We need a grab robot for town canals and big open drains. The crews still wade in for bags, bottles, branches and weed, and they get cut and ill doing it. I want a grab that hangs over the canal on wire ropes from the banks, picks up the waste, lets the water run out and drops the rest into a skip. One operator stays dry and sees what the grab sees. We'd build ten a year.

It lifts 50 kg of wet waste at a time. The first site is a 3.4 m square between the rope supports, but the same machine must later cover 10 m along the canal by 6 m across. The bed lies up to 2.5 m below the banks, with up to 0.75 m of water on it. The skip stands inside the bay and has 1 m sides. Travel at 0.25 m/s or better. The grab opens to at least 750 mm, closes within 6 s, bites with 450 N on each side and keeps anything over 25 mm. It also turns a quarter turn each way to line up with a branch, even with weed dragging 80 N on its outer edge. Keep everything that hangs under 110 kg empty.

It lives outdoors all year, in fresh but filthy water. Each site gives you 400 V three-phase, 6 kW, and concrete pads with cast-in M20 anchors. The cabinet with drives, vision computer and stop circuit comes from another team; you bring the connections to it. If the power fails or someone hits stop, neither the grab nor its load may drop. If it snags on something, it mustn't wreck itself.

**Design reasoning**

## How flat the ropes may run

At the mass limit, 110 kg of grab and 50 kg of waste weigh 1,570 N. The hard case isn't the lift from the bed but the skip, because ropes pull hardest when they run flat. At the middle of the 10 m side, two ropes carry everything. With the opening teeth just over a 1 m skip, the rope eyes hang 2.07 m up if the head is level.

- Posts of 3.5 m put the rope at 3.73 m. It dips 19°, and each rope pulls 1,570 / (2 × sin 19°) = 2.4 kN.
- Posts of 3.0 m give a dip of 14° and 3.3 kN.

I take 3.5 m posts and rate each winch at 2.5 kN. A snag can then load the grab with at most 4 × 2.5 = 10 kN at rated pull.

| Choice | Options | Decision |
|---|---|---|
| Ropes | three, four, eight | Four. Three cover only a triangle, half of the bay. Eight would also hold the head level, but need twice the winches. |
| Jaw drive | electric spindles, hydraulic rams | Rams. They dip in the canal, and pump, motor and valve stay above it. |
| Pump | on the bank, in the head | In the head. A bank pump needs two oil hoses on an 18 m reel. |
| Neck | rigid, driven, free pivot | Free pivot. Gravity levels the grab without a motor. |
| Drum | several layers, one layer | One. A second layer of 6 mm rope adds up to 12 mm to the 150 mm winding diameter, and length per turn jumps by up to 8%. |

## Winding 17 m in one layer

A 1 kW servo with brake and 80:1 reducer gives 3.2 × 80 × 0.94 / 0.075 = 3.2 kN at the drum, or 3.0 kN after the level wind. Rope speed is 294 mm/s.

The rope has to rise on one fixed line while it climbs the drum. A chain of 28:16 teeth and a screw of 4 mm lead move the guide sheave 7 mm a turn, which is the groove's pitch. The lower end switch leaves three dead turns.

At the post top the rope rises through a hollow 35 mm pintle, so the sheave can swing after the head. Bending there is about 2,500 N × 0.20 m = 500 N m, or 122 MPa in tempered 420 steel.

The post is 120 mm square tube with a 4 mm wall. Above the gussets it sees 2,500 N × 3.56 m = 8.9 kN m. When the rope pulls across its corners, that is 180 MPa. It comes and goes with the lifts, so the fatigue life of the gussets' welds is to be worked out, and may ask for a thicker wall. The servo's 5 kN peak would double it to 360 MPa, just past S355's yield of 355 MPa, so the load pin in the top sheave must trip the winch soon after the rated pull.

## A bite that drains

Two baskets turn on hinges 360 mm apart. Together they enclose about 93 litres, frame tubes included. Holes of 20 mm at 27.5 mm pitch leave 48% open; how fast the water runs out when bags and weed cover them is to be tested. Teeth stand a quarter pitch off centre, so opposite rows pass between each other. The lips bolt on, since they wear.

Each ram has a 30 mm bore. At 80 bar it pushes 5.65 kN; I count on 5.0 kN after friction. Its lever is shortest with the jaws shut, 56 mm: 5,000 × 0.056 = 280 N m. The teeth are 533 mm from the hinge, so they press with 525 N. The full stroke is 67 mm, and 1.2 l/min closes both rams in 4.7 s.

Two links join the baskets, so rams fed by one valve can't open them unevenly. Check valves hold the load, and a 100 bar relief guards the locked rams.

## Turning with nothing but ropes to push on

Weed on the open grab's corner pulls 80 N × 0.55 m = 44 N m. A self-locking worm motor gives 15 N m, too little alone; a 4:1 spur pair brings it to 55 N m at 15°/s. The spindle runs in two 32007 taper roller bearings.

The gear wheel is clamped between friction linings: 6 springs × 405 N × 0.3 × 2 faces × 0.048 m = 70 N m. A snag slips there and puts 17.5 N m on the worm wheel. The encoder reads the spindle, so a slip loses no angle.

The ropes are the only reaction. Empty at the bottom of the small bay, they hang at 70° and hold the head against twist with roughly 100 N m at most. The 44 N m drag then twists the head back by 25 to 30° in the middle, and by more near the edges, where the ropes that carry most hang steeper.

## Plumb below, dry above

Near the bay's edge the head tilts. Two 20 mm neck pins let the grab swing ±40° onto polyurethane buffers. They free one level axis only; about the other, the grab leans with the head.

The head is only splash-proof. A level probe in the body and a tilt sensor in the head stop the winches when the head floor's lowest corner is 100 mm above the water. After that, or if either sensor is silent, they may only lift.

The ropes can also carry the grab into a winch, which stands 0.92 m high beside its post. The cabinet's controller therefore gets the outlines of posts and winches, and stops the grab short of them, at a distance to be tested.

## What ten a year asks of the shapes

No tooling pays at this volume, so the shapes suit saw, laser, press brake, lathe and mill.

| Pieces | Material | Process and what it asks |
|---|---|---|
| Basket, body, neck and head frames | stainless 304 | sawn box tube, TIG-welded; straight cuts and mitres |
| Panels, cheeks, lips, body covers, hood | stainless 304 | laser, some folded; pivots reamed after welding |
| Pins, bosses | stainless 304 | turned |
| Spindle, clutch hub, pintle | stainless 420 | turned from tempered bar |
| Gear wheel, pinion | 42CrMo4 | hobbed, hardened, bores ground |
| Swivel housing, carriage, winch pillars | aluminium 6061 | turned or milled |
| Oil splitter | aluminium 6061 | milled, anodised because it dips |
| Barrels; pistons and glands | 304; phosphor bronze | turned; bores honed after the ports are welded |
| Posts, foot plates, drums, winch tops | steel S355 | sawn, laser or turned; zinc-coated |

Bought parts include gearmotors, power pack, valves, bearings, sheaves, load pins, cameras, ropes and reel.

## Down one rope, round one loop

Power comes down beside one rope from a spring reel. The head needs 14 A at 48 V. Over 18 m of 2 × 2.5 mm² that loses about 3.5 V. At 24 V the current would double and the loss would be 7 V of 24. Ethernet runs in the same cable for the two cameras.

Two hoses and the probe's lead leave the head in one wrapped loop, long enough for 90° of swivel each way, and enter the body from behind. Swivel nuts and banjos let each hose be tightened without twist.

## Building and servicing it

1. Weld the frames, with the rams' lugs reamed beforehand and held on a jig pin; ream the other pivots, press in the bushes.
2. Build and pressure-test the rams.
3. Fit the oil splitter and probe, then the baskets, rams and links.
4. Build the swivel into the head floor; set the clutch to 70 N m on the bench.
5. Fit the deck with motor and pump, wire it, close the head.
6. Pin the neck to the body; connect the loop through the open rear, then close it.
7. Link the head to the ropes of the winch stations, which are built and anchored beforehand; zero the lengths, test brakes and cut-outs.

The chain opens at its link with the shafts in place. The hood and the winch covers are screwed.

## Against the brief

| Target | Verdict |
|---|---|
| 50 kg into a skip with 1 m sides | met except round the middle of the 10 m side: the grab leans there, and needs nearly the full 2.5 kN just to hang still over the rim, which leaves nothing for movement; the skip has to stand nearer a post, which the buyer has yet to agree to; otherwise posts and winches must grow |
| Bays of 3.4 m square to 10 × 6 m | rope length met: the far corner needs about 13 m, a drum pays out 17 m; close to the edges the head tilts toward the neck's 40° stops, so how near them the grab can work is to be tested |
| Bed 2.5 m below the banks | met, about 4 m at the middle of the small bay and 2.8 m at its corners |
| 0.75 m of water | met at 0.85 m with the head level; missed beyond about 20° of tilt, near the bay's edges; a longer neck must carry the head higher, by a length to be worked out from the tilt there, and it flattens the ropes over the skip, which then has to stand nearer still to a post |
| 0.25 m/s | met, 0.29 m/s |
| Opening 750 mm | met, about 870 mm between teeth |
| Bite 450 N, close in 6 s | met by calculation, 525 N and 4.7 s |
| Keep anything over 25 mm | met in floor and walls, 20 mm holes; missed at the baskets' open tops, where floating waste can escape; a panel with the same holes must close each top, and its place in the frame and its clearance from the winches, as the grab nears a corner, are to be worked out |
| Quarter turn under 80 N drag | drive met; missed at the bottom of the small bay, where about 60° remains in the middle and less near the edges; the swivel must turn at least 90 + 30 = 120° each way, and how much more is to be worked out from the twist at the edges, with its stops moved and a longer hose loop that clears the open jaws |
| Hanging mass 110 kg | to be weighed; estimate 98 kg, which leaves 12 kg for the changes in this table |
| 6 kW | not shown yet: at rated output, four 1 kW winches and 0.7 kW in the head make 4.7 kW before losses, which leaves 1.3 kW for those and for the cabinet itself; the sum is to be completed with the cabinet's team, and peaks to be tested with the cabinet |
| Nothing drops at a stop | brakes and check valves; to be tested |
| Survives a snag | clutch, load pins and relief limit the load; whether neck, body and baskets bear the 10 kN that remains is to be worked out; trip settings to be tested |
| Operator sees what the grab sees | missed in part: both cameras look level out of the head's rear face, not down into the jaws; one must move under the body and look down between them, with its lead in the longer hose loop, but in 0.75 m of water it dips, so whether its lens stays clean and sees the waste through the filth is to be tested |
| M20 anchors, connections to the cabinet | met in fit: four 22 mm holes in each foot, a connector box on each post; the rear two anchors together pull 19 kN, and 38 kN at the servo's peak, and the buyer must still confirm that the pads hold this |
| Outdoors all year, filthy water | seals and corrosion to be tested |

The model below doesn't have these four yet. Each leaves a target missed, so all of them hold up its release:

- height of the head
- basket tops
- swivel range and hose loop
- view into the jaws

design.py (build123d, millimetres) builds the pieces and their assembly, and ends with product, the parts list, where each made piece names the folder of its shop programs. Its other words: bodies: what moves as one, the first standing still; joins: how the copies of a body hold; joints: a tree, each at 0 in the pose drawn; stops: copies that meet at the end of a range; loops: pins that close a linkage; couples: gears, screws, belts and cables; cables: drawn only; order: each copy with the way it comes from, and how far; show: about six seconds of the product at work; stands: false if it is held, hung or bolted down; mounted: what a wall, door or bench holds; carries: the load of its use; yearly: how many are made in a year; spec: the ratings, loads, sizes and flows of such a product; drives: what moves each axis; tools: tool points with their payload. Part 1 of 5:

FILE: design.py
"""Canal-cleaning grab robot: a hydraulic clamshell grab under a box head that four winches move on wire ropes."""
import math
from collections import defaultdict, namedtuple
from functools import cache
from itertools import pairwise

from build123d import *


Cut = namedtuple("Cut", "length w h wall start end", defaults=(0, 0))  # box tube along X: centre length, section, mitres
Turned = namedtuple("Turned", "start outside inside threads", defaults=((), ()))  # steps along Z as (diameter, end)
Thread = namedtuple("Thread", "male d pitch start end")
Bore = namedtuple("Bore", "at along d depth kind pitch", defaults=("plain", None))  # plain, blind, flat, ream, tap, blind tap, sunk, rivet nut
Bush = namedtuple("Bush", "bore d length flange_d flange")  # the length includes the flange
Sleeve = namedtuple("Sleeve", "d wall length")
Key = namedtuple("Key", "w h seat")

X, Y, Z = (1, 0, 0), (0, 1, 0), (0, 0, 1)
WEST, FRONT, DOWN = (-1, 0, 0), (0, -1, 0), (0, 0, -1)
SIDES = (1, -1)
CORNERS = ((1, 1), (-1, 1), (-1, -1), (1, -1))

# ---- Stock, fits and standard parts
TUBE, TUBE_R, THIN_WALL, WALL, THICK_WALL = 30, 3, 1.5, 2, 3
SHEET, PLATE, THICK_PLATE = 1.5, 5, 6
LEAD_IN, RUN, PRESS, SLIP, PIN_PLAY, SIDE_PLAY = 0.4, 0.04, 0.06, 0.2, 0.6, 1
PITCH = {3: 0.5, 4: 0.7, 5: 0.8, 6: 1, 8: 1.25, 10: 1.5, 12: 1.75, 14: 2, 16: 2, 20: 2.5}
CLEAR = {3: 3.4, 4: 4.5, 5: 5.5, 6: 6.6, 8: 9, 10: 11, 12: 13.5}
RIVET_NUT = (6, 7.5)  # hole and countersink of an M4 rivet nut
WASHER = {6: (6.4, 12, 1.6), 10: (10.5, 20, 2), 12: (13, 24, 2.5)}
EYE_BUSH, JAW_BUSH, NECK_BUSH = Bush(14, 16, 12, 22, 1), Bush(16, 18, 17, 24, 1), Bush(20, 23, 16.5, 30, 1.5)
BRONZE_BUSH = Bush(30, 38, 20, 46, 4)  # ISO 2795
KEY, SMALL_KEY = Key(10, 8, 5), Key(5, 5, 3)  # DIN 6885 keys for shafts of 35 and 15

# ---- Pose
HINGE_HEIGHT, LEFT_JAW_OPEN, HEAD_ROLL, HEAD_YAW = 900, 5.8, 3.5, 2
JAW_TRAVEL, NECK_TRAVEL, SWIVEL_TRAVEL, SWIVEL_STOP = 50, 40, 90, 95
ROPE_TRAVEL = (-1900, 4000)

# ---- Basket, about its hinge: x outward, jaws shut
HINGE_X = 180
MOUTH, BACK, TOP, HEEL, HALF, SLOPE = -178, 245, -83, -210, 225, 32
LIP_Z = HEEL - (BACK - MOUTH) * math.tan(math.radians(SLOPE))
FLOOR_LENGTH = (BACK - MOUTH) / math.cos(math.radians(SLOPE))
BAY, BRACE, BRACE_DIP, PANEL_TOP = 115, 20, 9, TOP - TUBE / 2
WELL = (MOUTH + 2 * TUBE + BAY, BACK - 2 * TUBE - BAY)  # the middle bay of the top frame
LIP_BAR_AT, HEEL_BAR_AT = 35, FLOOR_LENGTH - 17  # along the floor
MESH_HOLE, MESH_PITCH, MESH_RIM = 20, 27.5, 4
LIP_T, LIP_WIDTH, TOOTH, TOOTH_BASE, TOOTH_TIP, TEETH = 5, 65, 25, 20, 6, 10
LIP_BOLTS, RIB_RAMP, RIB_CAP = (-165, -55, 55, 165), 45, (40, 28)
EAR_R, EAR_TOE, TAB_END = 20, (88, -58), -108
ROD_PIN, TALL_PIN, SHORT_PIN, LUG_R = (78, -50), (111, 55), (-80, -12), 20
TALL_FOOT, TALL_KNEE, SHORT_FOOT, SHORT_KNEE, BRACKET_END = 126, -45, -98, -55, PANEL_TOP + 1
LINK_Y, LINK_T = HALF - TUBE / 2, 20
LINK_LENGTH = math.hypot(2 * HINGE_X + TALL_PIN[0] + SHORT_PIN[0], TALL_PIN[1] - SHORT_PIN[1])
EYE_D, EYE_W, CLEVIS = 32, 26, TUBE / 2 + PLATE

BASKET_RAIL = Cut(BACK - MOUTH - TUBE, TUBE, TUBE, THIN_WALL, -45, 45)
BASKET_END_BAR = Cut(2 * HALF - TUBE, TUBE, TUBE, THIN_WALL, -45, 45)
CROSS_BAR = Cut(2 * (HALF - TUBE), TUBE, TUBE, THIN_WALL)
BAY_BAR = Cut(BAY, TUBE, TUBE, THIN_WALL)
WELL_BAR = Cut(WELL[1] - WELL[0], TUBE, TUBE, THIN_WALL)
MOUTH_POST = Cut(TOP - TUBE - LIP_Z - TUBE / 2 * math.tan(math.radians(SLOPE)), TUBE, TUBE, THIN_WALL, 0, -SLOPE)
HEEL_POST = Cut(TOP - TUBE - HEEL + TUBE / 2 * math.tan(math.radians(SLOPE)), TUBE, TUBE, THIN_WALL, 0, -SLOPE)
FLOOR_RAIL = Cut((BACK - MOUTH - 2 * TUBE) / math.cos(math.radians(SLOPE)), TUBE, TUBE, THIN_WALL, SLOPE, SLOPE)
SIDE_BRACE = Cut((BACK - MOUTH - 2 * TUBE) / math.cos(math.radians(BRACE_DIP)), BRACE, BRACE, THIN_WALL, -BRACE_DIP, -BRACE_DIP)
FLOOR_RIB = Cut(HEEL_BAR_AT - TUBE / 2 - LIP_BAR_AT, TUBE, TUBE, THIN_WALL, RIB_RAMP)
LINK_BAR = Cut(LINK_LENGTH - 14, TUBE, LINK_T, THIN_WALL)
LIP_BAR_HOLES = [Bore((LIP_BAR_AT, y, THICK_PLATE), DOWN, 8, THICK_PLATE, "sunk") for y in LIP_BOLTS]

# ---- Body, about the middle of the hinge line
BODY_X, BODY_Y, BODY_FOOT, BODY_TOP, YOKE_TOP, YOKE_KNEE, YOKE_R = 105, 152, 36, 280, 107, 127, 24
POST_X, YOKE_Y = BODY_X - TUBE / 2, BODY_Y - TUBE
POST_Y, RAIL_Z = YOKE_Y - TUBE / 2, BODY_TOP - TUBE / 2
EAR_Y = YOKE_Y + THICK_PLATE + JAW_BUSH.flange + SIDE_PLAY
HINGE_TUBE = Sleeve(32, WALL, 2 * YOKE_Y)
CYLINDER_PIN, TOP_LUG_R, TOP_LUG_TAIL = (140, 272), 18, 18
SHOULDER_W, SHOULDER_T, SHOULDER_Y, SHOULDER_Z, SHOULDER_HOLE, SHOULDER_PITCH = 35, 3, (52, 148), (187, 286), 5, 29
COVER_FOOT, COVER_SCREW_X, COVER_SCREW_Z, COVER_RETURN, COVER_NOTCH = 34, 88, 50, 24, 244
TOP_SCREW_Y, SIDE_SCREW_Z, HOSE_WINDOW, WINDOW_R = 70, (85, 220), (130, 76, 146), 12
SLOT_W, SLOT_Z = 30, 219  # the U-slot in the rear cover
NECK_Z, CHEEK_X, CHEEK_FOOT, CHEEK_KNEE, CHEEK_R = 337, 71, 247, 284, 24
STOP_R, STOP_PIN_D, BUFFER_D, FORK_R, FORK_ANGLE = 42, 14, 20, 52, 70
SHELF_W, SPLITTER, GALLERIES, SPLITTER_SCREW = 60, (60, 40, 56), (15, 41), (20, -13)
SHELF_TOP = BODY_FOOT + TUBE + PLATE
PROBE_Y, PROBE_D, PROBE_PITCH, PROBE_NOSE, PROBE_H = -50, 20, 1.5, 20, 80  # the level probe stands in a tongue of the shelf, 525 above the lips

BODY_POST = Cut(BODY_TOP - TUBE - BODY_FOOT, TUBE, TUBE, WALL)
BODY_FOOT_RAIL = Cut(2 * (YOKE_Y - TUBE), TUBE, TUBE, WALL)
BODY_CROSS_RAIL = Cut(2 * BODY_X - TUBE, TUBE, TUBE, THICK_WALL, -45, 45)
BODY_SIDE_RAIL = Cut(2 * BODY_Y - TUBE, TUBE, TUBE, THICK_WALL, -45, 45)
BODY_POST_HOLES = [Bore((z - BODY_FOOT - BODY_POST.length / 2, 0, TUBE / 2), DOWN, 4, WALL, "rivet nut") for z in SIDE_SCREW_Z]
BODY_CROSS_RAIL_HOLES = [Bore((s * COVER_SCREW_X, TUBE / 2, 0), FRONT, 4, THICK_WALL, "rivet nut") for s in SIDES]
BODY_SIDE_RAIL_HOLES = [Bore((s * TOP_SCREW_Y, 0, TUBE / 2), DOWN, 4, THICK_WALL, "rivet nut") for s in SIDES]
PORT, PORT_PITCH, PORT_DEPTH, PORT_STUD_LENGTH, OILWAY = 10, 1, 10, 8, 4  # ISO 9974 M10 x 1 oil ports, sealed on their flat face
SPLITTER_HOLES = [
    *(Bore((s * SPLITTER[0] / 2, 0, z), (-s, 0, 0), PORT, PORT_DEPTH, "blind tap", PORT_PITCH) for z in GALLERIES for s in SIDES),
    *(Bore((0, SPLITTER[1] / 2, z), FRONT, PORT, PORT_DEPTH, "blind tap", PORT_PITCH) for z in GALLERIES),
    *(Bore((SPLITTER[0] / 2, 0, z), WEST, OILWAY, SPLITTER[0]) for z in GALLERIES),
    *(Bore((0, SPLITTER[1] / 2, z), FRONT, OILWAY, SPLITTER[1] / 2) for z in GALLERIES),
    *(Bore((s * SPLITTER_SCREW[0], SPLITTER_SCREW[1], 0), Z, 6, 13, "blind tap") for s in SIDES)]

# ---- Pins and bosses
NUT_END, RELIEF = {10: 18, 12: 21.5}, {10: 8, 12: 9.6}  # length of thread and relief, and the relief's diameter
CLEVIS_GRIP, JAW_GRIP = 2 * CLEVIS + PIN_PLAY, 2 * (EAR_Y + THICK_PLATE) + PIN_PLAY
UPPER_CHEEK_Y = (YOKE_Y - 2 * PLATE - NECK_BUSH.flange - SIDE_PLAY, BODY_Y + PLATE + NECK_BUSH.flange + SIDE_PLAY)
NECK_GRIP = UPPER_CHEEK_Y[1] + PLATE - UPPER_CHEEK_Y[0] + PIN_PLAY
PIN_HEAD, SOCKET, SOCKET_DEPTH, WASHER_SEAT = 8, 8, 5, 1.5


def headed_pin(d, grip, thread, head, seat=0):
    """Steps of a pin with a round head at z = 0, a plain shank, perhaps a seat for a washer, and a threaded end."""
    tip, run_out = -grip - NUT_END[thread], -grip - seat - 2 * PITCH[thread]
    steps = [(thread, run_out), (RELIEF[thread], -grip - seat), *([(WASHER[thread][0] - SLIP, -grip)] if seat else []), (d - RUN, 0), (head, PIN_HEAD)]
    return Turned(tip, tuple(steps), (), (Thread(True, thread, PITCH[thread], tip, run_out),))


CLEVIS_PIN = headed_pin(EYE_BUSH.bore, CLEVIS_GRIP, 10, 20)
NECK_PIN = headed_pin(NECK_BUSH.bore, NECK_GRIP, 12, 25, seat=WASHER_SEAT)
JAW_PIN_END = JAW_GRIP / 2 + NUT_END[12]
JAW_SEAT, JAW_RUN_OUT, SEAT_D = JAW_GRIP / 2 + WASHER_SEAT, JAW_GRIP / 2 + WASHER_SEAT + 2 * PITCH[12], WASHER[12][0] - SLIP
JAW_PIN = Turned(-JAW_PIN_END, ((12, -JAW_RUN_OUT), (RELIEF[12], -JAW_SEAT), (SEAT_D, -JAW_GRIP / 2), (JAW_BUSH.bore - RUN, JAW_GRIP / 2),
                                (SEAT_D, JAW_SEAT), (RELIEF[12], JAW_RUN_OUT), (12, JAW_PIN_END)), (),
                 tuple(Thread(True, 12, PITCH[12], s * JAW_PIN_END, s * JAW_RUN_OUT) for s in SIDES))
EYE_BOSS = Turned(-EYE_W / 2, ((EYE_D, EYE_W / 2),), ((EYE_BUSH.d, EYE_W / 2),))
HINGE_BOSS = Turned(-26, ((HINGE_TUBE.d - 2 * WALL - SLIP, 0),), ((JAW_BUSH.d, 0),))
NECK_BOSS = Turned(0, ((EYE_D, TUBE + 2 * PLATE),), ((NECK_BUSH.d, TUBE + 2 * PLATE),))
STOP_PIN = Turned(0, ((STOP_PIN_D, 16),))
STUD_LENGTH = BODY_Y - YOKE_Y - THICK_PLATE
COVER_STUD = Turned(0, ((12, STUD_LENGTH),))
COVER_STUD_HOLES = [Bore((0, 0, STUD_LENGTH), DOWN, 4, 9, "blind tap")]

# ---- Cylinder, along its axis from the top pin
BARREL_D, BORE, ROD_D, BARREL_START, BORE_END, BARREL_END, PORTS = 36, 30, 18, 30, 207, 221, (48, 191)
CORD, GROOVE, GROOVE_DEPTH, GLAND_THREAD, GLAND_END = 2.5, 3.3, 2.1, 33, 229  # the thread's core, 31.5, clears the O-rings
ROD_LENGTH, ROD_THREAD, PISTON_LENGTH, PISTON_SEAL, GLAND_SEAL, ROD_SEAL, U_CUP, WIPER = 143, 17, 26, -20, 200, 212, (24, 4.5), (26, 5)
PORT_HEIGHT, PORT_HOLE, OIL_BAR, RELIEF_BAR = 15, 3, 80, 100
SEAL_ROOT, SEAL_RAMP, PORT_RELIEF, BORE_MOUTH = BORE - 2 * GROOVE_DEPTH, 15, (31, 8), 31.4
CYLINDER_CAP = Turned(EYE_D / 2, ((EYE_W, BARREL_START - 6), (BARREL_D, BARREL_START), (BORE - SLIP, BARREL_START + 6)))
BARREL = Turned(BARREL_START, ((BARREL_D, BARREL_END),), ((BORE, BORE_END), (GLAND_THREAD + 0.4, 209.5), (GLAND_THREAD, BARREL_END)),
                (Thread(False, GLAND_THREAD, 1.5, BARREL_END, 209.5),))
BARREL_HOLES = [Bore((0, BARREL_D / 2, z), FRONT, PORT_HOLE, 4) for z in PORTS]
ROD_GLAND = Turned(197, ((BORE - 2 * RUN, GLAND_SEAL), (SEAL_ROOT, GLAND_SEAL + GROOVE), (BORE - 2 * RUN, 210), (GLAND_THREAD, 218), (30.6, BARREL_END), (38, GLAND_END)),
                   ((ROD_D + RUN, ROD_SEAL), (U_CUP[0], ROD_SEAL + U_CUP[1] + 0.5), (ROD_D + RUN, GLAND_END - WIPER[1]), (WIPER[0], GLAND_END)),
                   (Thread(True, GLAND_THREAD, 1.5, 210, 218),))
ROD_GLAND_HOLES = [Bore((s * 16, 0, GLAND_END), DOWN, 3, 4, "blind") for s in SIDES]  # for a pin spanner
PISTON_ROD = Turned(-ROD_THREAD, ((12, -3.5), (RELIEF[12], 0), (ROD_D - RUN, ROD_LENGTH)), (), (Thread(True, 12, PITCH[12], -ROD_THREAD, -3.5),))
PISTON_NOSE = (16, 53.5)  # butts on the cap when the jaws are wide open
PISTON = Turned(-PISTON_LENGTH - PISTON_NOSE[1], ((PISTON_NOSE[0], -PISTON_LENGTH), (BORE - 2 * RUN, PISTON_SEAL), (SEAL_ROOT, PISTON_SEAL + GROOVE), (BORE - 2 * RUN, 0)))
PISTON_HOLES = [Bore((0, 0, 0), DOWN, 12, ROD_THREAD + 3, "blind tap")]
PORT_BOSS = Turned(-2.5, ((16, PORT_HEIGHT),))
PORT_BOSS_HOLES = [Bore((0, 0, PORT_HEIGHT), DOWN, PORT, PORT_DEPTH, "blind tap", PORT_PITCH), Bore((0, 0, PORT_HEIGHT), DOWN, PORT_HOLE, PORT_HEIGHT + 2)]
JIG_BORE = EYE_BUSH.bore + SLIP  # of the rams' lugs, which are reamed first and welded in pairs on a jig pin

# ---- Hose ends, from the port's face. A swivel nut or a banjo bolt draws each one tight, while the hose lies still and points as it should
FITTING_AF, ADAPTOR_HEX, ADAPTOR_END = 14, 6, 16
UNION, UNION_PITCH, CONE_MOUTH, CONE_ANGLE, CONE_DEPTH = 12, 1.5, 8.1, 24, 5  # ISO 8434-1 cone union, size 6L
UNION_NUT_Z, COLLAR_Z, COLLAR_D, NIPPLE_D, FERRULE_D, FERRULE_LENGTH = (8.5, 23), (17, 20), 10, 7, 13, 24
ELBOW_RISE, ELBOW_BEND, ELBOW_REACH, FITTING_LENGTH = 37, 12, 42, 50
ELBOW_TURNS = (0, 105)  # the cap's elbow points along the barrel, and the rod's lies level
BANJO_D, BANJO_W, BANJO_SEAL_T = 17, 10, 1.5  # DIN 7642 eye, where there is no room for an elbow
BANJO_RISE = BANJO_SEAL_T + BANJO_W / 2
HOSE_D, LEAD_D, WRAP_D, WRAP_PITCH = 8, 5, 20, 22

# ---- Neck and head, about the neck pin
NECK_X, NECK_Y, NECK_FOOT, UPPER_CHEEK_X, UPPER_CHEEK_R, UPPER_CHEEK_BLEND = 115, UPPER_CHEEK_Y[1], 60, 78, 21, 50
NECK_TOP = NECK_FOOT + TUBE + THICK_PLATE
NECK_CROSS_RAIL = Cut(2 * NECK_X - TUBE, TUBE, TUBE, THIN_WALL, -45, 45)
NECK_SIDE_RAIL = Cut(2 * NECK_Y - TUBE, TUBE, TUBE, THIN_WALL, -45, 45)
NECK_RIB, NECK_RIB_Y = Cut(2 * (NECK_X - TUBE), TUBE, TUBE, WALL), 52  # under the plate, each side of the spindle
HEAD_W, HEAD_Y, HEAD_FOOT, HEAD_TOP, HEAD_TUBE, FLOOR_T = 350, 195, 138, 413, 35, 5
HEAD_X, FLOOR_TOP, FRAME_TOP = HEAD_W / 2 - SHEET, HEAD_FOOT + FLOOR_T, HEAD_TOP - SHEET
FACE_X, FACE_Z = HEAD_X - HEAD_TUBE, (FLOOR_TOP + HEAD_TUBE, FRAME_TOP - HEAD_TUBE)
FACE_MID, FACE_H = sum(FACE_Z) / 2, FACE_Z[1] - FACE_Z[0]
FACE_GAP, NOTCH_W, NOTCH_DEPTH, STRIP_W, STRIP_T, FACE_SCREW_Z, HOOD_SCREW_Y = 1, 62, 58, 24, 4, 86, 110
LUG_LEG, LUG_H, LUG_Z = 40, 56, 203
NOTCH_Z = FACE_Z[1] - NOTCH_DEPTH / 2 - 4
BULKHEAD_Y, BULKHEAD_W, BULKHEAD_H, GROMMET_HOLE, INLET_D = 166, 90, 75, 50, 25  # behind the notches
CAMERA_X, CAMERA_D = 62, 40  # on the rear face
HEAD_CROSS_RAIL = Cut(2 * HEAD_X - HEAD_TUBE, HEAD_TUBE, HEAD_TUBE, THIN_WALL, -45, 45)
HEAD_SIDE_RAIL = Cut(2 * HEAD_Y - HEAD_TUBE, HEAD_TUBE, HEAD_TUBE, THIN_WALL, -45, 45)
HEAD_POST = Cut(FACE_H, HEAD_TUBE, HEAD_TUBE, WALL)
HEAD_SIDE_RAIL_HOLES = [Bore((s * HOOD_SCREW_Y, HEAD_TUBE / 2, 0), FRONT, 4, THIN_WALL, "rivet nut") for s in SIDES]
POST_SLEEVE = Sleeve(16, THIN_WALL, HEAD_TUBE - WALL)  # round the load ring's stud
HEAD_POST_HOLES = [Bore((LUG_Z - FACE_MID, 0, HEAD_TUBE / 2), DOWN, d, depth) for d, depth in ((12.5, HEAD_TUBE), (POST_SLEEVE.d + SLIP, WALL))]
ROPE_LUG_HOLES = [Bore((0, PLATE + HEAD_TUBE / 2, 0), Z, 12.5, PLATE)]

# ---- Swivel and the head's inside
BEARING, CUP_W, RACEWAY, CONE_RIB, CAGE_D = (35, 62, 18), 14, (55.7, 47.2), 49.6, 58  # 32007 taper rollers, back to back
CUP_SHOULDER, CONE_SHOULDER = 55, 41  # the 32007's abutments; before each cup's thin face the full bore stays free for the cage, 6 deep
BEARING_Z, SEAL, SPINDLE_PILOT, SPINDLE_PCD, HOUSING_D, HOUSING_PCD = (120, 162), (50, 65, 8), 40, 68, 80, 100
MODULE, WHEEL_TEETH, PINION_TEETH, BACKLASH, GEAR_Z, GEAR_FACE, NUT_Z = 1.5, 80, 20, 0.2, 204, 16, 210
GEAR_CENTRES, SWIVEL_RATIO, GEAR_TOP = MODULE * (WHEEL_TEETH + PINION_TEETH) / 2, WHEEL_TEETH / PINION_TEETH, GEAR_Z + GEAR_FACE
STACK_TOP, SPINDLE_TOP, SPINDLE_KEY = BEARING_Z[1] + BEARING[2], 224, (196, 22)
SHOULDER_FOOT, SEAL_SEATS = BEARING_Z[0] + BEARING[2], (BEARING_Z[0] - 2, STACK_TOP + 2)  # a lip seal at each end shuts the bearings in with their grease
# The gear wheel's web lies between two linings on a keyed hub. Six spring stacks of 405 N, on two faces of friction 0.3 at a radius of 48,
# let it slip at 70 N m, which is 17.5 at the worm wheel; the screws are set to that on the bench. Stop and encoder turn with the hub
HUB_FLANGE_Z, WEB_Z, WEB_FILLET, JOURNAL_D, WHEEL_BORE, LINING_D, LINING_T, NUT_RECESS = 201, (209, 214), 0.8, 85, 90, 106, 2, 52
PRESSURE_T, CLUTCH_PCD, DISC_SPRING, DISCS, STACK_H = 4, 68, (6.2, 15, 0.6), 3, 2.2  # a free stack is 3.15 high
JOURNAL_TOP, PRESSURE_Z = WEB_Z[1] + LINING_T / 2, WEB_Z[1] + LINING_T
STOP_SCREW_R, STOP_HEAD, STOP_STEP_Z = 35, 16, SEAL_SEATS[1] + SEAL[2]  # a screw's head under the hub meets a step in the housing's rim; water runs off the seal there
STOP_STEP_X = STOP_HEAD / 2 - STOP_SCREW_R * math.cos(math.radians(SWIVEL_STOP))
MAGNET, HOLDER_D, HOLDER_H, HOLDER_PEG, ENCODER_GAP = (6, 3), 12, 10, (8, 7), 1.5  # a brass holder keeps the magnet 7 from the spindle's steel
RIB_AT, RIB_DRAIN = 66, 8  # four ribs on the floor box in the housing's flange
DECK_Z, DECK_T, DECK, PILLAR_AT, PILLAR_SPIGOT = 228, 5, (270, 310), (127, 140), (8, 4)
DECK_TOP, MOTOR_SHAFT, MOTOR_KEY, MOTOR_PCD, MOTOR_SPIGOT, ENCODER_SPIGOT, PINION_SCREW_Z = DECK_Z + DECK_T, 12, (4, 7.8), 50, 32, 18, 196
SPINDLE = Turned(NECK_TOP - 3, ((SPINDLE_PILOT - SLIP, NECK_TOP), (90, NECK_TOP + 12), (SEAL[0], BEARING_Z[0]), (BEARING[0], NUT_Z - 0.5), (27.8, NUT_Z + 2.5), (30, SPINDLE_TOP)),
                 (), (Thread(True, 30, 1.5, SPINDLE_TOP, NUT_Z + 2.5),))  # from bar that is bought tempered to 600 MPa
HOUSING = Turned(109, ((HOUSING_D - RUN, FLOOR_TOP), (120, FLOOR_TOP + 12), (HOUSING_D, HUB_FLANGE_Z - 1)),
                 ((SEAL[1], SEAL_SEATS[0]), (BEARING[1], SHOULDER_FOOT), (CUP_SHOULDER, BEARING_Z[1]), (BEARING[1], SEAL_SEATS[1]), (SEAL[1], HUB_FLANGE_Z - 1)))
INNER_SPACER = Turned(SHOULDER_FOOT, ((CONE_SHOULDER, BEARING_Z[1]),), ((BEARING[0] + SLIP, BEARING_Z[1]),))  # faced to give the rollers no end play
CLUTCH_HUB = Turned(STACK_TOP, ((SEAL[0], HUB_FLANGE_Z), (LINING_D, WEB_Z[0] - LINING_T), (JOURNAL_D - RUN, JOURNAL_TOP)),
                    ((BEARING[0] + RUN, NUT_Z), (NUT_RECESS, JOURNAL_TOP)))  # from the spindle's tempered steel
GEAR_WHEEL = Turned(GEAR_Z, ((MODULE * (WHEEL_TEETH + 2), GEAR_TOP),), ((LINING_D + 2, WEB_Z[0]), (WHEEL_BORE, WEB_Z[1]), (LINING_D + 2, GEAR_TOP)))
MAGNET_HOLDER = Turned(-HOLDER_PEG[1], ((HOLDER_PEG[0] + PRESS / 2, 0), (HOLDER_D, HOLDER_H)))
MAGNET_POCKET = Bore((0, 0, HOLDER_H), DOWN, MAGNET[0] + 0.05, MAGNET[1], "flat")
PINION = Turned(189, ((24, GEAR_Z - 1), (MODULE * (PINION_TEETH + 2), GEAR_TOP + 1)), ((MOTOR_SHAFT, GEAR_TOP + 1),))
PINION_HOLES = [Bore((-12, 0, PINION_SCREW_Z), X, 5, 7, "tap")]
PILLAR_H = DECK_Z - FLOOR_TOP
DECK_PILLAR = Turned(-PILLAR_SPIGOT[1], ((PILLAR_SPIGOT[0] - RUN, 0), (16, PILLAR_H), (PILLAR_SPIGOT[0] - RUN, PILLAR_H + PILLAR_SPIGOT[1])))
DECK_PILLAR_HOLES = [Bore((0, 0, -PILLAR_SPIGOT[1]), Z, 6, 16, "blind tap"), Bore((0, 0, PILLAR_H + PILLAR_SPIGOT[1]), DOWN, 6, 16, "blind tap")]
PACK_AT, PACK_BLOCK, PACK_AXIS, PACK_FOOT, PACK_SCREW, PACK_PORTS, SENSOR_Z = (-80, -45), (80, 40, 95), 50, 6, (47, 12), (56, 80), 30
VALVE_SIZE, VALVE_SCREW, COIL_REACH, RELIEF_H = (46, 40, 44), 16, 52, 30
CLINCH_HOLE = 8.7
BOX_AT, BOX, BOX_WALL, MOUNT_H, BOX_MOUNT, LID_SCREW, LID_H = (78, 95), (116, 100, 44), 3, 10, (28, 30), (51, 43), 12
BOARD, BOARD_T, BOARD_Z, BOARD_SCREW, PLUG_H = (90, 80), 1.6, 12, (41, 36), 7
SOCKETS = [(x, y) for y in (29, -29) for x in (-28.5, -9.5, 9.5, 28.5)]  # plugs on the board, glands in the lid above them
Unit = namedtuple("Unit", "at size ears")  # a bought box that two screws hold by its ears
CONVERTER, SWITCH, TILT_SENSOR = Unit((-65, 115), (100, 76, 39), 57), Unit((55, 112), (70, 50, 26), 42), Unit((55, -112), (50, 40, 22), 32)
CONTACTOR, FUSE_BLOCK, ENCODER = Unit((0, -105), (40, 40, 50), 27), Unit((-72, 132), (50, 30, 36), 32), Unit((0, 0), (30, 30, 16), 22)
STARTER, EAR_T = Unit((-10, 85), (70, 40, 28), 42), 3

# ---- Rope ends
ROPE_D, BALL_D, BALL_RISE, BALL_LEAN, LINK_WIRE, LINK_END, THIMBLE_WIRE, THIMBLE_R, THIMBLE_END = 6, 16, 18, 60, 7, 92, 9, 13, 150
LOAD_RING_AT, LOAD_RING_R, CLIPS, UMBILICAL_CLAMP = 28, 11.5, (290, 480), 820
UMBILICAL_D, BESIDE_ROPE = 10, -24

# the drums hold rope for a bay of 10 by 6 m, and the posts are drawn round a bay of 3.4 m
BAY_HALF, FOOT_T, POST, POST_WALL, POST_AT, POST_TOP, GUSSET, REAR_GUSSET = 1700, 16, 120, 4, -125, 3500, (100, 150), (150, 200)
FOOT_OUTLINE = ((-115, -345), (115, -345), (170, -190), (170, 0), (85, 190), (-335, 190), (-335, -70))
ANCHORS, ANCHOR_HOLE, VENT = ((80, -310), (-80, -310), (120, -20), (-220, -105)), 22, 40  # cast-in M20 anchors; the rear two pull 19 kN, and 38 at the peak
EARTH_AT, POST_CLIP_X, POST_CLIP_Z = (25, -225), 18, (1300, 2200, 3050)
CAP_RIM, CAP_TOP, GUSSET_AT, POST_FRONT = 8, POST_TOP + FOOT_T, POST / 2 - 10, POST_AT + POST / 2
BEARING_NOSE, PINTLE_HOLE, PINTLE_SHELF_T = ((90, -20), (90, 20), (45, 50)), 45, 12  # cap and shelf each carry a flange bearing
PINTLE_SHELF_Z = POST_TOP - GUSSET[1] - PINTLE_SHELF_T
REEL_Z, REEL_PLATE, REEL_BOLT = 3150, (200, 140), (80, 50)
SHEAVE_R, SHEAVE_OD, SHEAVE_W, SLEEVE_W, SHEAVE_BORE, SHEAVE_RISE = 60, 136, 22, 30, 20, 150
HUB_D, HUB_TOP, SHEAVE_NOSE_R, GUARD_T, GUARD_REACH, GUARD_JOURNAL, GUARD_EYE = 50, 88, 36, 3, 76, 26, (20, 14)
LOAD_LEAN, KEEPER, KEEPER_AT, KEEPER_SCREW, PIN_FLOAT = 25, (20, 52), 16, 18, 0.2  # a keeper plate clocks the load pin to the ropes' resultant, and leaves it unclamped
DRUM_D, DRUM_PITCH, GROOVE_TIP, GROOVE_ANGLE, DRUM_OD, DRUM_BORE, DRUM_Z, DRUM_FLANGE = 150, 7, 3.4, 60, 149, 134, (68, 388), 182
DRUM_AT, SCREW_AT, ROD_SPAN, ROPE_START, ROPE_TURNS = (-217.5, DRUM_D / 2), (-28.5, 45), 67, 82, 12
ROPE_LEVEL = ROPE_START + ROPE_TURNS * DRUM_PITCH
WINCH_X, WINCH_Y, WINCH_TOP, SPROCKET_Z, CHAIN_PITCH, SPROCKET_TEETH, LEAD = (-325, 75), (-55, 180), 556, 481, 8, (28, 16), 4
SPROCKET_D = [CHAIN_PITCH / math.sin(math.pi / n) for n in SPROCKET_TEETH]  # 28 / 16 x 4 = 7: a groove's pitch for each turn of the drum
PILLARS, SWITCH_PILLAR_AT, PILLAR_D, CABLE_HOLE, ROPE_SLOT = ((-308, -38), (-85, 163)), (20, 100), 25, (45, 150), (11.5, 10)  # the slot gives room for the post's lean
END_SWITCH_Z, FULL_DRUM_Z, SWITCH_FLAT = (133, 285), 456, (2.5, 30)  # the lower switch leaves 3 dead turns; in a full-size bay the upper one moves to the drum's end
ROD_OFFSET, STUD_SEAT, ROD_PILOT, STEADY_D, COVER_T = 6, 12, (14, 8), 29.4, 1
PRESSER_D, PRESSER_AXLE, PRESSER_GAP, PRESSER_END_GAP = 50, 14, 0.5, 3  # three rollers keep slack turns in their groove
KEEPER_R = SHEAVE_OD / 2 + 1.5  # too close to a sheave's rim for a slack rope to get out
ROPE_KEEPER_R, ROPE_KEEPER_ARC, ROPE_KEEPER_T, ROPE_KEEPER_SCREWS = (KEEPER_R, 90), (-105, 15), 25, (80, (-15, 7))
SHROUD_ARC, SHROUD_T, SHROUD_W = (75, 205), 2, 38  # on the guard, where the rope leaves at 90; it clears the rising rope down to a dip of 5 degrees
GUIDE_RODS = [(SCREW_AT[0] + s * ROD_SPAN, SCREW_AT[1] + ROD_OFFSET) for s in SIDES]
Flanged = namedtuple("Flanged", "bore bolt hole bolt_at base boss boss_h collar height set_screw")  # a two-bolt flange bearing
DRUM_BEARING, SCREW_BEARING = Flanged(35, 14, 16, 65, 16, 90, 34, 49, 44.4, 8), Flanged(12, 10, 12, 45, 11, 60, 25.5, 29.5, 33.3, 6)  # UCFL207, UCFL201
TORQUE_ARM, MOTOR_GAP = 150, 10  # the gearmotor rides on the drum's shaft, and a rubber bush holds its arm
CARRIAGE, NUT_D, NUT_LENGTH, NUT_FLANGE, NUT_SCREW = (184, 60, 60), 30, 34, (50, 10), 20
SHAFT_KEY, SPROCKET_KEY, SCREW_KEY = (608, 40), (SPROCKET_Z + 13, 22), (SPROCKET_Z + 9, 14)  # middle and length
COVER_SCREWS = ((-180, WINCH_Y[1]), (WINCH_X[1], 62.5), (40, WINCH_Y[1]))
COVER_TABS, TAB, TAB_SCREW_Z, COVER_GAP = COVER_SCREWS[:2], (24, 32), 20, 4  # tabs on the foot plate hold the cover's lower edge; water drains under it
WINCH_MID = (sum(WINCH_X) / 2, sum(WINCH_Y) / 2)
CONNECTOR_BOX = Unit((POST_AT, 900), (120, 80, 60), 68)
STATION_POST = Cut(POST_TOP - FOOT_T, POST, POST, POST_WALL)
STATION_POST_HOLES = [Bore((z - (POST_TOP + FOOT_T) / 2, x, POST / 2), DOWN, 4, POST_WALL, "tap")
                      for x, z in [(0, CONNECTOR_BOX.at[1] + s * CONNECTOR_BOX.ears) for s in SIDES] + [(-POST_CLIP_X, z) for z in POST_CLIP_Z]]
HUB_Z, PINTLE_BORE = (DRUM_BEARING.height, HUB_TOP), 14
PINTLE = Turned(PINTLE_SHELF_Z - CAP_TOP - DRUM_BEARING.height - 2, ((DRUM_BEARING.bore, HUB_Z[0] + 1), (DRUM_BEARING.bore + PRESS, HUB_TOP)),
                ((PINTLE_BORE, HUB_TOP),))  # from bar that is bought tempered to 600 MPa
SWIVEL_HUB = Turned(HUB_Z[0], ((HUB_D, HUB_TOP),), ((DRUM_BEARING.bore, HUB_TOP),))
SPACER_W = (HUB_D - SLEEVE_W) / 2 - PIN_FLOAT
SHEAVE_SPACER = Turned(0, ((GUARD_JOURNAL, GUARD_T + 0.6), (32, SPACER_W)), ((SHEAVE_BORE + SLIP, SPACER_W),))
SHEAVE_STUD = headed_pin(SHEAVE_BORE, SLEEVE_W + STUD_SEAT, 12, 28)
DRUM_SHAFT = Turned(FOOT_T + 2, ((35, FOOT_T + DRUM_BEARING.height), (40, SPROCKET_Z), (35, 636)))
COLUMN = WINCH_TOP - FOOT_T
GUIDE_ROD, STEADY_ROD = (Turned(-ROD_PILOT[1], ((ROD_PILOT[0] - RUN, 0), (d, COLUMN), (ROD_PILOT[0] - RUN, COLUMN + ROD_PILOT[1])))
                         for d in (BRONZE_BUSH.bore - RUN, STEADY_D))  # one guides the carriage; the other has play, and only keeps it from turning
ROD_HOLES = [Bore((0, 0, -ROD_PILOT[1]), Z, 10, 25, "blind tap"), Bore((0, 0, COLUMN + ROD_PILOT[1]), DOWN, 10, 25, "blind tap")]
WINCH_PILLAR = Turned(0, ((PILLAR_D, COLUMN),))
COLUMN_HOLES = [Bore((0, 0, 0), Z, 10, 20, "blind tap"), Bore((0, 0, COLUMN), DOWN, 10, 20, "blind tap")]
END_SWITCH_HOLES = [Bore((0, PILLAR_D / 2 - SWITCH_FLAT[0], z - FOOT_T), FRONT, 12, PILLAR_D - SWITCH_FLAT[0], "tap", 1) for z in (*END_SWITCH_Z, FULL_DRUM_Z)]
SHEAVE_X = -SHEAVE_R - SCREW_AT[0]  # on the carriage
CARRIAGE_HOLES = [
    *(Bore((s * ROD_SPAN, ROD_OFFSET, CARRIAGE[2] / 2), DOWN, BRONZE_BUSH.d, CARRIAGE[2], "ream") for s in SIDES),
    Bore((0, 0, CARRIAGE[2] / 2), DOWN, NUT_D + SLIP, CARRIAGE[2]),
    *(Bore((0, s * NUT_SCREW, CARRIAGE[2] / 2), DOWN, 5, 12, "blind tap") for s in SIDES),
    *(Bore((SHEAVE_X, -CARRIAGE[1] / 2, 0), Y, *size) for size in ((SHEAVE_BORE + 0.05, STUD_SEAT + 1, "flat"), (12, STUD_SEAT + 25, "blind tap")))]
ANCHOR_Y, ANCHOR_Z = -60, ROPE_START + DRUM_PITCH / 10
DRUM_HOLES = [Bore((52, ANCHOR_Y, ANCHOR_Z), WEST, 6.5, 34)]  # the rope runs in at a slant, to its stop


def turn_of(point, angle):
    c, s = math.cos(math.radians(angle)), math.sin(math.radians(angle))
    return point[0] * c - point[1] * s, point[0] * s + point[1] * c


def bolt_circle(pcd, count, first=0):
    return [(pcd / 2 * math.cos(a), pcd / 2 * math.sin(a)) for a in (math.radians(first + 360 * k / count) for k in range(count))]


def four(x, y, about=(0, 0)):
    return [(about[0] + sx * x, about[1] + sy * y) for sx, sy in CORNERS]


def ears_of(unit, turn=0):
    x, y = turn_of((unit.ears, 0), turn)
    return [(unit.at[0] + s * x, unit.at[1] + s * y) for s in SIDES]


def drilled(points, d, t, kind):
    """Holes through a plate of thickness t, from its upper face."""
    return [Bore((x, y, t), DOWN, d, t, kind) for x, y in points]


def opposite(x, y):
    """The same place on the other half of the winch cover."""
    return 2 * WINCH_MID[0] - x, 2 * WINCH_MID[1] - y


MOTOR_HOLES = [(GEAR_CENTRES + x, y) for x, y in bolt_circle(MOTOR_PCD, 3)]
SPINDLE_HOLES = [Bore((x, y, NECK_TOP + 12), DOWN, 10, 12, "tap") for x, y in bolt_circle(SPINDLE_PCD, 4, 45)]
HOLDER_SEAT = [Bore((0, 0, SPINDLE_TOP), DOWN, HOLDER_PEG[0] - SLIP, HOLDER_PEG[1] + 3, "blind"), Bore((0, 0, SPINDLE_TOP), DOWN, HOLDER_PEG[0], HOLDER_PEG[1] + 2, "ream")]
CLUTCH_SCREWS = bolt_circle(CLUTCH_PCD, 6, 30)
CLUTCH_HUB_HOLES = [Bore((x, y, JOURNAL_TOP), DOWN, d, JOURNAL_TOP - HUB_FLANGE_Z, "tap") for d, row in ((6, CLUTCH_SCREWS), (10, [(-STOP_SCREW_R, 0)])) for x, y in row]
HOUSING_HOLES = [Bore((x, y, FLOOR_TOP + 12), DOWN, 8, 12, "tap") for x, y in bolt_circle(HOUSING_PCD, 6)]
EAR_HOLES = drilled([(0, 0)], JAW_BUSH.bore, THICK_PLATE, "ream")
TALL_HOLES, SHORT_HOLES = (drilled([pin], EYE_BUSH.bore, PLATE, "ream") for pin in (TALL_PIN, SHORT_PIN))
ROD_LUG_HOLES, TOP_LUG_HOLES = (drilled([pin], JIG_BORE, PLATE, "ream") for pin in (ROD_PIN, CYLINDER_PIN))
UPPER_CHEEK_HOLES = drilled([(0, 0)], NECK_BUSH.bore, PLATE, "ream")
SHEAVE_CHEEK_HOLES = drilled([(SHEAVE_R, SHEAVE_RISE)], SHEAVE_BORE, THICK_PLATE, "ream")
KEEPER_SCREWS = [(KEEPER_AT, s * KEEPER_SCREW) for s in SIDES]
SHEAVE_CHEEK_TAPS = drilled([(SHEAVE_R + x, SHEAVE_RISE + y) for x, y in (turn_of(screw, 90 + LOAD_LEAN) for screw in KEEPER_SCREWS)], 6, THICK_PLATE, "tap")
ROPE_KEEPER_HOLES = [turn_of((ROPE_KEEPER_SCREWS[0], 0), angle) for angle in ROPE_KEEPER_SCREWS[1]]
ROPE_KEEPER_TAPS = [Bore((SHEAVE_X + x, -CARRIAGE[1] / 2, z), Y, 6, 16, "blind tap") for x, z in ROPE_KEEPER_HOLES]
FACE_STRIP_HOLES = drilled([(0, s * FACE_SCREW_Z) for s in SIDES], 4, STRIP_T, "tap")
HEAD_FLOOR_HOLES = drilled(ears_of(CONVERTER) + ears_of(SWITCH) + ears_of(TILT_SENSOR), 4, FLOOR_T, "tap")
DECK_HOLES = [*drilled(four(*PACK_SCREW, PACK_AT), CLINCH_HOLE, DECK_T, "plain"),
              *drilled(ears_of(CONTACTOR) + ears_of(FUSE_BLOCK) + ears_of(ENCODER, 90) + ears_of(STARTER, 90) + four(*BOX_MOUNT, BOX_AT), 4, DECK_T, "tap")]
# Housing, pillars, motor and encoder stand in bores that are made in one set-up of each plate; these fix the gears' centres
FLOOR_SEATS = drilled([(0, 0)], HOUSING_D, FLOOR_T, "ream") + drilled(four(*PILLAR_AT), PILLAR_SPIGOT[0], FLOOR_T, "ream")
DECK_SEATS = [*drilled([(GEAR_CENTRES, 0)], MOTOR_SPIGOT, DECK_T, "ream"), *drilled([(0, 0)], ENCODER_SPIGOT, DECK_T, "ream"),
              *drilled(four(*PILLAR_AT), PILLAR_SPIGOT[0], DECK_T, "ream")]
PINTLE_BOLTS = [(s * DRUM_BEARING.bolt_at, 0) for s in SIDES]
POST_CAP_HOLES, PINTLE_SHELF_HOLES = (drilled(PINTLE_BOLTS, DRUM_BEARING.bolt, t, "tap") for t in (FOOT_T, PINTLE_SHELF_T))
DRUM_BEARING_BOLTS = [(DRUM_AT[0], DRUM_AT[1] + s * DRUM_BEARING.bolt_at) for s in SIDES]
SCREW_BEARING_BOLTS = [(SCREW_AT[0], SCREW_AT[1] + s * SCREW_BEARING.bolt_at) for s in SIDES]
PRESSERS = [(DRUM_AT[0] + x, DRUM_AT[1] + y) for x, y in bolt_circle(DRUM_D + ROPE_D + 2 * PRESSER_GAP + PRESSER_D, 4, 45)[:3]]
COLUMNS, TORQUE_BOLT_AT = [*PILLARS, SWITCH_PILLAR_AT, *PRESSERS], (DRUM_AT[0] + TORQUE_ARM, DRUM_AT[1])
ROD_SEATS = drilled(GUIDE_RODS, ROD_PILOT[0], FOOT_T, "ream")
FOOT_ROD_SEATS = [Bore((x, y, 0), Z, 10, FOOT_T, "sunk") for x, y in GUIDE_RODS] + ROD_SEATS
BEARING_SEATS = drilled(DRUM_BEARING_BOLTS, DRUM_BEARING.bolt, FOOT_T, "tap") + drilled(SCREW_BEARING_BOLTS, SCREW_BEARING.bolt, FOOT_T, "tap")
FOOT_PLATE_HOLES = BEARING_SEATS + drilled([EARTH_AT], 6, FOOT_T, "tap") + [Bore((x, y, 0), Z, 10, FOOT_T, "sunk") for x, y in COLUMNS]
COVER_HOLES = [Bore((x, y, FOOT_T / 2), WEST if x == WINCH_X[1] else FRONT, 4, 9, "blind tap") for x, y in COVER_SCREWS]
COVER_HOLES += [h._replace(at=(*opposite(*h.at[:2]), h.at[2]), along=tuple(-v for v in h.along)) for h in COVER_HOLES]
COVER_TAB_HOLES = drilled([(0, TAB_SCREW_Z)], 4, THICK_PLATE, "tap")
WINCH_TOP_HOLES = BEARING_SEATS + ROD_SEATS + drilled([TORQUE_BOLT_AT], 12, FOOT_T, "tap") + COVER_HOLES
WINCH_TOP_HOLES += drilled([CABLE_HOLE, *COLUMNS], CLEAR[10], FOOT_T, "plain")  # the leads' hole is too small for a finger


# ======== Features that many pieces share

def rod(d, start, end, at=(0, 0, 0), along=Z, mode=Mode.ADD):
    """Adds, or cuts, a cylinder between two distances along a line."""
    with Locations(Plane(Vector(at) + Vector(along) * min(start, end), z_dir=along)):
        Cylinder(d / 2, abs(end - start), align=(Align.CENTER, Align.CENTER, Align.MIN), mode=mode)


def block(x, y, z, mode=Mode.ADD):
    """Adds, or cuts, a box between three pairs of limits."""
    with Locations((sum(x) / 2, sum(y) / 2, sum(z) / 2)):
        Box(*(abs(b - a) for a, b in (x, y, z)), mode=mode)


def pitch_of(hole):
    return hole.pitch or PITCH[hole.d]


def countersunk(hole):
    """The diameters of a countersunk hole and of its mouth, or None."""
    return RIVET_NUT if hole.kind == "rivet nut" else (CLEAR[hole.d], 2.24 * hole.d) if hole.kind == "sunk" else None


def drill(holes):
    """Cuts a list of holes; a blind one ends in the drill's point, a tapped one 2 pitches under its thread."""
    for hole in holes:
        (d, mouth), depth = countersunk(hole) or (hole.d, None), hole.depth
        outline = [(0, 0), (d / 2, 0), (d / 2, depth)]
        if mouth:
            outline[1:2] = [(mouth / 2, 0), (d / 2, (mouth - d) / 2)]
        if hole.kind == "blind tap":
            d, depth = d - pitch_of(hole), depth + 2 * pitch_of(hole)
            outline += [(d / 2, hole.depth), (d / 2, depth)]
        outline.append((0, depth + 0.3 * d * hole.kind.startswith("blind")))
        cutter = Solid.revolve(Face(Wire.make_polygon([(r, 0, z) for r, z in outline])), 360, Axis.Z)
        add(Plane(hole.at, z_dir=hole.along) * cutter, mode=Mode.SUBTRACT)


def contour(start, steps, outside):
    """(diameter, z) along one side of a turned piece. Ends and shoulders have a lead-in chamfer; grooves are left square."""
    way, points = 1 if outside else -1, []
    sizes = [-math.inf, *(way * d for d, _ in steps), -math.inf]
    grooves = [0 < k <= len(steps) and sizes[k] < min(sizes[k - 1], sizes[k + 1]) for k in range(len(sizes))]
    for k, (d, end) in enumerate(steps, 1):
        first, last = (sizes[k] - sizes[n] > 2.5 * LEAD_IN and not grooves[n] for n in (k - 1, k + 1))
        points += [(d - 2 * way * LEAD_IN, start), (d, start + LEAD_IN)] if first else [(d, start)]
        points += [(d, end - LEAD_IN), (d - 2 * way * LEAD_IN, end)] if last else [(d, end)]
        start = end
    return points


def half_section(piece):
    inside = contour(piece.start, piece.inside, False) if piece.inside else [(0, piece.start), (0, piece.outside[-1][1])]
    with BuildSketch(Plane.XZ) as section:
        Polygon(*((d / 2, z) for d, z in contour(piece.start, piece.outside, True) + inside[::-1]), align=None)
    return section.sketch


def turned(piece, holes=()):
    with BuildPart() as part:
        revolve(half_section(piece), Axis.Z)
        drill(holes)
    return part.part


def corner_radius(cut):
    return max(TUBE_R, 1.5 * cut.wall)

def sawn(cut, holes=()):
    """A length of box tube with its mitres and holes."""
    with BuildPart() as part:
        with BuildSketch(Plane.YZ):
            RectangleRounded(cut.w, cut.h, corner_radius(cut))
            RectangleRounded(cut.w - 2 * cut.wall, cut.h - 2 * cut.wall, corner_radius(cut) - cut.wall, mode=Mode.SUBTRACT)
        extrude(amount=cut.length / 2 + cut.w, both=True)
        for way, mitre in ((-1, cut.start), (1, cut.end)):
            normal = Vector(1, -math.tan(math.radians(mitre)), 0) * -way
            split(bisect_by=Plane((way * cut.length / 2, 0, 0), z_dir=normal))
        drill(holes)
    return part.part


def round_tube(sleeve):
    with BuildPart() as part:
        with BuildSketch():
            Circle(sleeve.d / 2)
            Circle(sleeve.d / 2 - sleeve.wall, mode=Mode.SUBTRACT)
        extrude(amount=sleeve.length)
    return part.part


def lug(centre, r, *corners):
    """Adds to a sketch a round nose with straight flanks to the first and last of the corners, which run anticlockwise."""
    def tangent(corner, side):
        dx, dy = corner[0] - centre[0], corner[1] - centre[1]
        angle = math.atan2(dy, dx) + side * math.acos(r / math.hypot(dx, dy))
        return centre[0] + r * math.cos(angle), centre[1] + r * math.sin(angle)
    with BuildLine(mode=Mode.PRIVATE) as rim:
        first, last = tangent(corners[0], -1), tangent(corners[-1], 1)
        Polyline(first, *corners, last)
        TangentArc(last, first, tangent=Vector(last) - Vector(corners[-1]))
    add(Face(rim.wire()))


def window(x, y, r=0, mode=Mode.SUBTRACT):
    """Cuts from a sketch, or adds to it, a rectangle between two pairs of limits."""
    with Locations((sum(x) / 2, sum(y) / 2)):
        if r:
            RectangleRounded(abs(x[1] - x[0]), abs(y[1] - y[0]), r, mode=mode)
        else:
            Rectangle(abs(x[1] - x[0]), abs(y[1] - y[0]), mode=mode)


def holes_at(points, d):
    with Locations(*points):
        Circle(d / 2, mode=Mode.SUBTRACT)


def mesh_rows(field):
    """The perforation inside a convex, anticlockwise field: (x, first y, count) for each upright row of holes."""
    edges = [(Vector(a), (Vector(b) - Vector(a)).normalized()) for a, b in zip(field, field[1:] + field[:1])]
    xs, top, rows = [x for x, _ in field], max(y for _, y in field), []
    step, reach = MESH_PITCH * math.cos(math.radians(30)), MESH_HOLE / 2
    count = int((max(xs) - min(xs) - MESH_HOLE) / step) + 1
    for k in range(count):
        x = (max(xs) + min(xs) - (count - 1) * step) / 2 + k * step
        ys = [top - reach - (n + k % 2 / 2) * MESH_PITCH for n in range(30)]
        ys = [y for y in ys if all(way.cross(Vector(x, y) - a).Z > reach - 1e-6 for a, way in edges)]
        if ys:
            rows.append((x, ys[-1], len(ys)))
    return rows


def perforate(field):
    holes_at([(x, y + n * MESH_PITCH) for x, y, count in mesh_rows(field) for n in range(count)], MESH_HOLE)


def folded_section(x0, x1, t, left=0, right=0):
    """Section of a sheet that lies on z = 0 from x0 to x1, with flanges bent up at its ends; the inside radius is t."""
    far = 2 * max(left, right) + 4 * t
    a, b = x0 - 4 * t * (not left), x1 + 4 * t * (not right)
    with BuildSketch(Plane.XZ) as section:
        window((a, b), (0, far), 2 * t, Mode.ADD)
        window((a + t, b - t), (t, far - t), t)
        window((x0, x1), (0, max(left, right)), mode=Mode.INTERSECT)
    return section.sketch


def gear_outline(teeth):
    """Involute spur teeth, 20 degrees, one of them on +X."""
    pitch_r = MODULE * teeth / 2
    base, root, tip = pitch_r * math.cos(math.radians(20)), pitch_r - 1.25 * MODULE, pitch_r + MODULE

    def involute(r):
        return math.tan(a := math.acos(min(base / r, 1))) - a

    def spot(r, tooth, side):
        angle = 2 * math.pi * tooth / teeth + side * ((math.pi * MODULE - BACKLASH) / (4 * pitch_r) + involute(pitch_r) - involute(r))
        return r * math.cos(angle), r * math.sin(angle)

    low = max(base, root)
    with BuildSketch() as outline:
        with BuildLine():
            for k in range(teeth):
                for side in SIDES:
                    ThreePointArc(*(spot(r, k, side) for r in (low, (low + tip) / 2, tip)))
                    if root < low:
                        Line(spot(root, k, side), spot(low, k, side))
                RadiusArc(spot(tip, k, -1), spot(tip, k, 1), -tip)
                RadiusArc(spot(root, k, 1), spot(root, k + 1, -1), -root)
        make_face()
    return outline.sketch


def key_slot(middle, length, d, size=KEY):
    """Cuts a round-ended keyseat into the +X side of a shaft along Z."""
    with BuildSketch(Plane.YZ.offset(d / 2 - size.seat), mode=Mode.PRIVATE) as seat:
        with Locations((0, middle)):
            SlotOverall(length, size.w, rotation=90)
    extrude(seat.sketch, size.h, dir=X, mode=Mode.SUBTRACT)


def keyway_of(d, size=KEY):
    """Width of a hub's keyway, and how far it reaches from the axis."""
    return size.w, d / 2 + size.h - size.seat + 0.3


def cut_keyway(keyway, start, end):
    block((0, keyway[1]), (-keyway[0] / 2, keyway[0] / 2), (start, end), Mode.SUBTRACT)


def hex_socket(top, across, depth):
    with BuildSketch(Plane.XY.offset(top), mode=Mode.PRIVATE) as socket:
        RegularPolygon(across / 2, 6, major_radius=False)
    extrude(socket.sketch, depth, dir=DOWN, mode=Mode.SUBTRACT)


SOCKET_PILOT = [Bore((0, 0, PIN_HEAD), DOWN, SOCKET + SLIP, SOCKET_DEPTH + 1, "blind")]


def socket_pin(piece):
    with BuildPart() as part:
        revolve(half_section(piece), Axis.Z)
        drill(SOCKET_PILOT)
        hex_socket(PIN_HEAD, SOCKET, SOCKET_DEPTH)
    return part.part


# ======== Baskets

def make_basket_rail():
    return sawn(BASKET_RAIL)


def make_basket_end_bar():
    return sawn(BASKET_END_BAR)


def make_cross_bar():
    return sawn(CROSS_BAR)


def make_lip_bar():
    """It lies under the floor rails, flush with the floor, so that nothing stays behind it when the jaw opens."""
    with BuildPart() as part:
        with BuildSketch():
            window((0, LIP_WIDTH), (-HALF, HALF), mode=Mode.ADD)
        extrude(amount=THICK_PLATE)
        drill(LIP_BAR_HOLES)
    return part.part


def make_bay_bar():
    return sawn(BAY_BAR)


def make_well_bar():
    return sawn(WELL_BAR)


def make_mouth_post():
    return sawn(MOUTH_POST)


def make_heel_post():
    return sawn(HEEL_POST)


def make_floor_rail():
    return sawn(FLOOR_RAIL)


def make_side_brace():
    return sawn(SIDE_BRACE)


def make_floor_rib():
    return sawn(FLOOR_RIB)


def make_rib_cap():
    with BuildPart() as part:
        with BuildSketch():
            RectangleRounded(*RIB_CAP, 2)
        extrude(amount=SHEET)
    return part.part


def floor_z(x):
    return LIP_Z + (x - MOUTH) * math.tan(math.radians(SLOPE))


SIDE_FIELD = [(x, floor_z(x) + MESH_RIM) for x in (MOUTH + MESH_RIM, BACK - 20)] + [(x, PANEL_TOP - MESH_RIM) for x in (BACK - 20, MOUTH + MESH_RIM)]
FLOOR_FIELD = [(LIP_WIDTH + MESH_RIM, 10 - HALF), (FLOOR_LENGTH - 10, 10 - HALF), (FLOOR_LENGTH - 10, HALF - 10), (LIP_WIDTH + MESH_RIM, HALF - 10)]
HEEL_FIELD = [(HEEL + 8, 10 - HALF), (PANEL_TOP - 8, 10 - HALF), (PANEL_TOP - 8, HALF - 10), (HEEL + 8, HALF - 10)]


def make_side_panel():
    with BuildPart() as part:
        with BuildSketch():
            Polygon((MOUTH, LIP_Z), (BACK, HEEL), (BACK, PANEL_TOP), (MOUTH, PANEL_TOP), align=None)
            perforate(SIDE_FIELD)
        extrude(amount=SHEET)
    return part.part


def make_floor_panel():
    with BuildPart() as part:
        with BuildSketch():
            window((LIP_WIDTH, FLOOR_LENGTH), (-HALF, HALF), mode=Mode.ADD)
            perforate(FLOOR_FIELD)
        extrude(amount=SHEET)
    return part.part


def make_heel_panel():
    with BuildPart() as part:
        with BuildSketch():
            window((HEEL, PANEL_TOP), (-HALF, HALF), mode=Mode.ADD)
            perforate(HEEL_FIELD)
        extrude(amount=SHEET)
    return part.part


def make_toothed_lip():
    """The teeth stand a quarter pitch off centre, so that those of the two jaws pass between each other."""
    pitch = 2 * HALF / TEETH
    with BuildPart() as part:
        with BuildSketch():
            window((0, LIP_WIDTH), (-HALF, HALF), mode=Mode.ADD)
            with Locations(*((0, (k + 0.25) * pitch - HALF) for k in range(TEETH))):
                Polygon((0, TOOTH_BASE / 2), (-TOOTH, TOOTH_TIP / 2), (-TOOTH, -TOOTH_TIP / 2), (0, -TOOTH_BASE / 2), align=None)
            holes_at([(LIP_BAR_AT, y) for y in LIP_BOLTS], CLEAR[8])
        extrude(amount=LIP_T)
    return part.part


WELL_TAB = ((WELL[0] + SLIP, TAB_END), (WELL[1] - SLIP, TAB_END), (WELL[1] - SLIP, TOP))  # stands between the two cross bars


def make_basket_ear():
    with BuildPart() as part:
        with BuildSketch():
            lug((0, 0), EAR_R, (-EAR_R, TOP), (WELL[0] + SLIP, TOP), *WELL_TAB, (EAR_TOE[0], TOP), EAR_TOE)
        extrude(amount=THICK_PLATE)
        drill(EAR_HOLES)
    return part.part


def make_rod_lug():
    with BuildPart() as part:
        with BuildSketch():
            lug(ROD_PIN, LUG_R, (WELL[0] + SLIP, EAR_TOE[1]), *WELL_TAB, (ROD_PIN[0] + LUG_R, TOP))
        extrude(amount=PLATE)
        drill(ROD_LUG_HOLES)
    return part.part


def link_bracket(pin, foot, heel, knee, holes, bar=None):
    """A plate that laps the basket's rail from foot to heel; the inner one of a pair is notched over a cross bar."""
    with BuildPart() as part:
        with BuildSketch():
            lug(pin, LUG_R, (foot, BRACKET_END), (heel, BRACKET_END), (heel, knee))
            if bar:
                window((heel - bar - SLIP, heel), (BRACKET_END, TOP))
        extrude(amount=PLATE)
        drill(holes)
    return part.part


def make_tall_bracket():
    return link_bracket(TALL_PIN, TALL_FOOT, BACK, TALL_KNEE, TALL_HOLES)


def make_tall_inner_bracket():
    return link_bracket(TALL_PIN, TALL_FOOT, BACK, TALL_KNEE, TALL_HOLES, TUBE)


def make_short_bracket():
    return link_bracket(SHORT_PIN, SHORT_FOOT, WELL[0], SHORT_KNEE, SHORT_HOLES)


def make_short_inner_bracket():
    return link_bracket(SHORT_PIN, SHORT_FOOT, WELL[0], SHORT_KNEE, SHORT_HOLES, TUBE)


def make_link_bar():
    with BuildPart() as part:
        add(sawn(LINK_BAR))
        for s in SIDES:
            rod(EYE_D, -LINK_T, LINK_T, (s * LINK_LENGTH / 2, 0, 0), mode=Mode.SUBTRACT)  # saddles for the eye bosses
    return part.part


def make_eye_boss():
    return turned(EYE_BOSS)
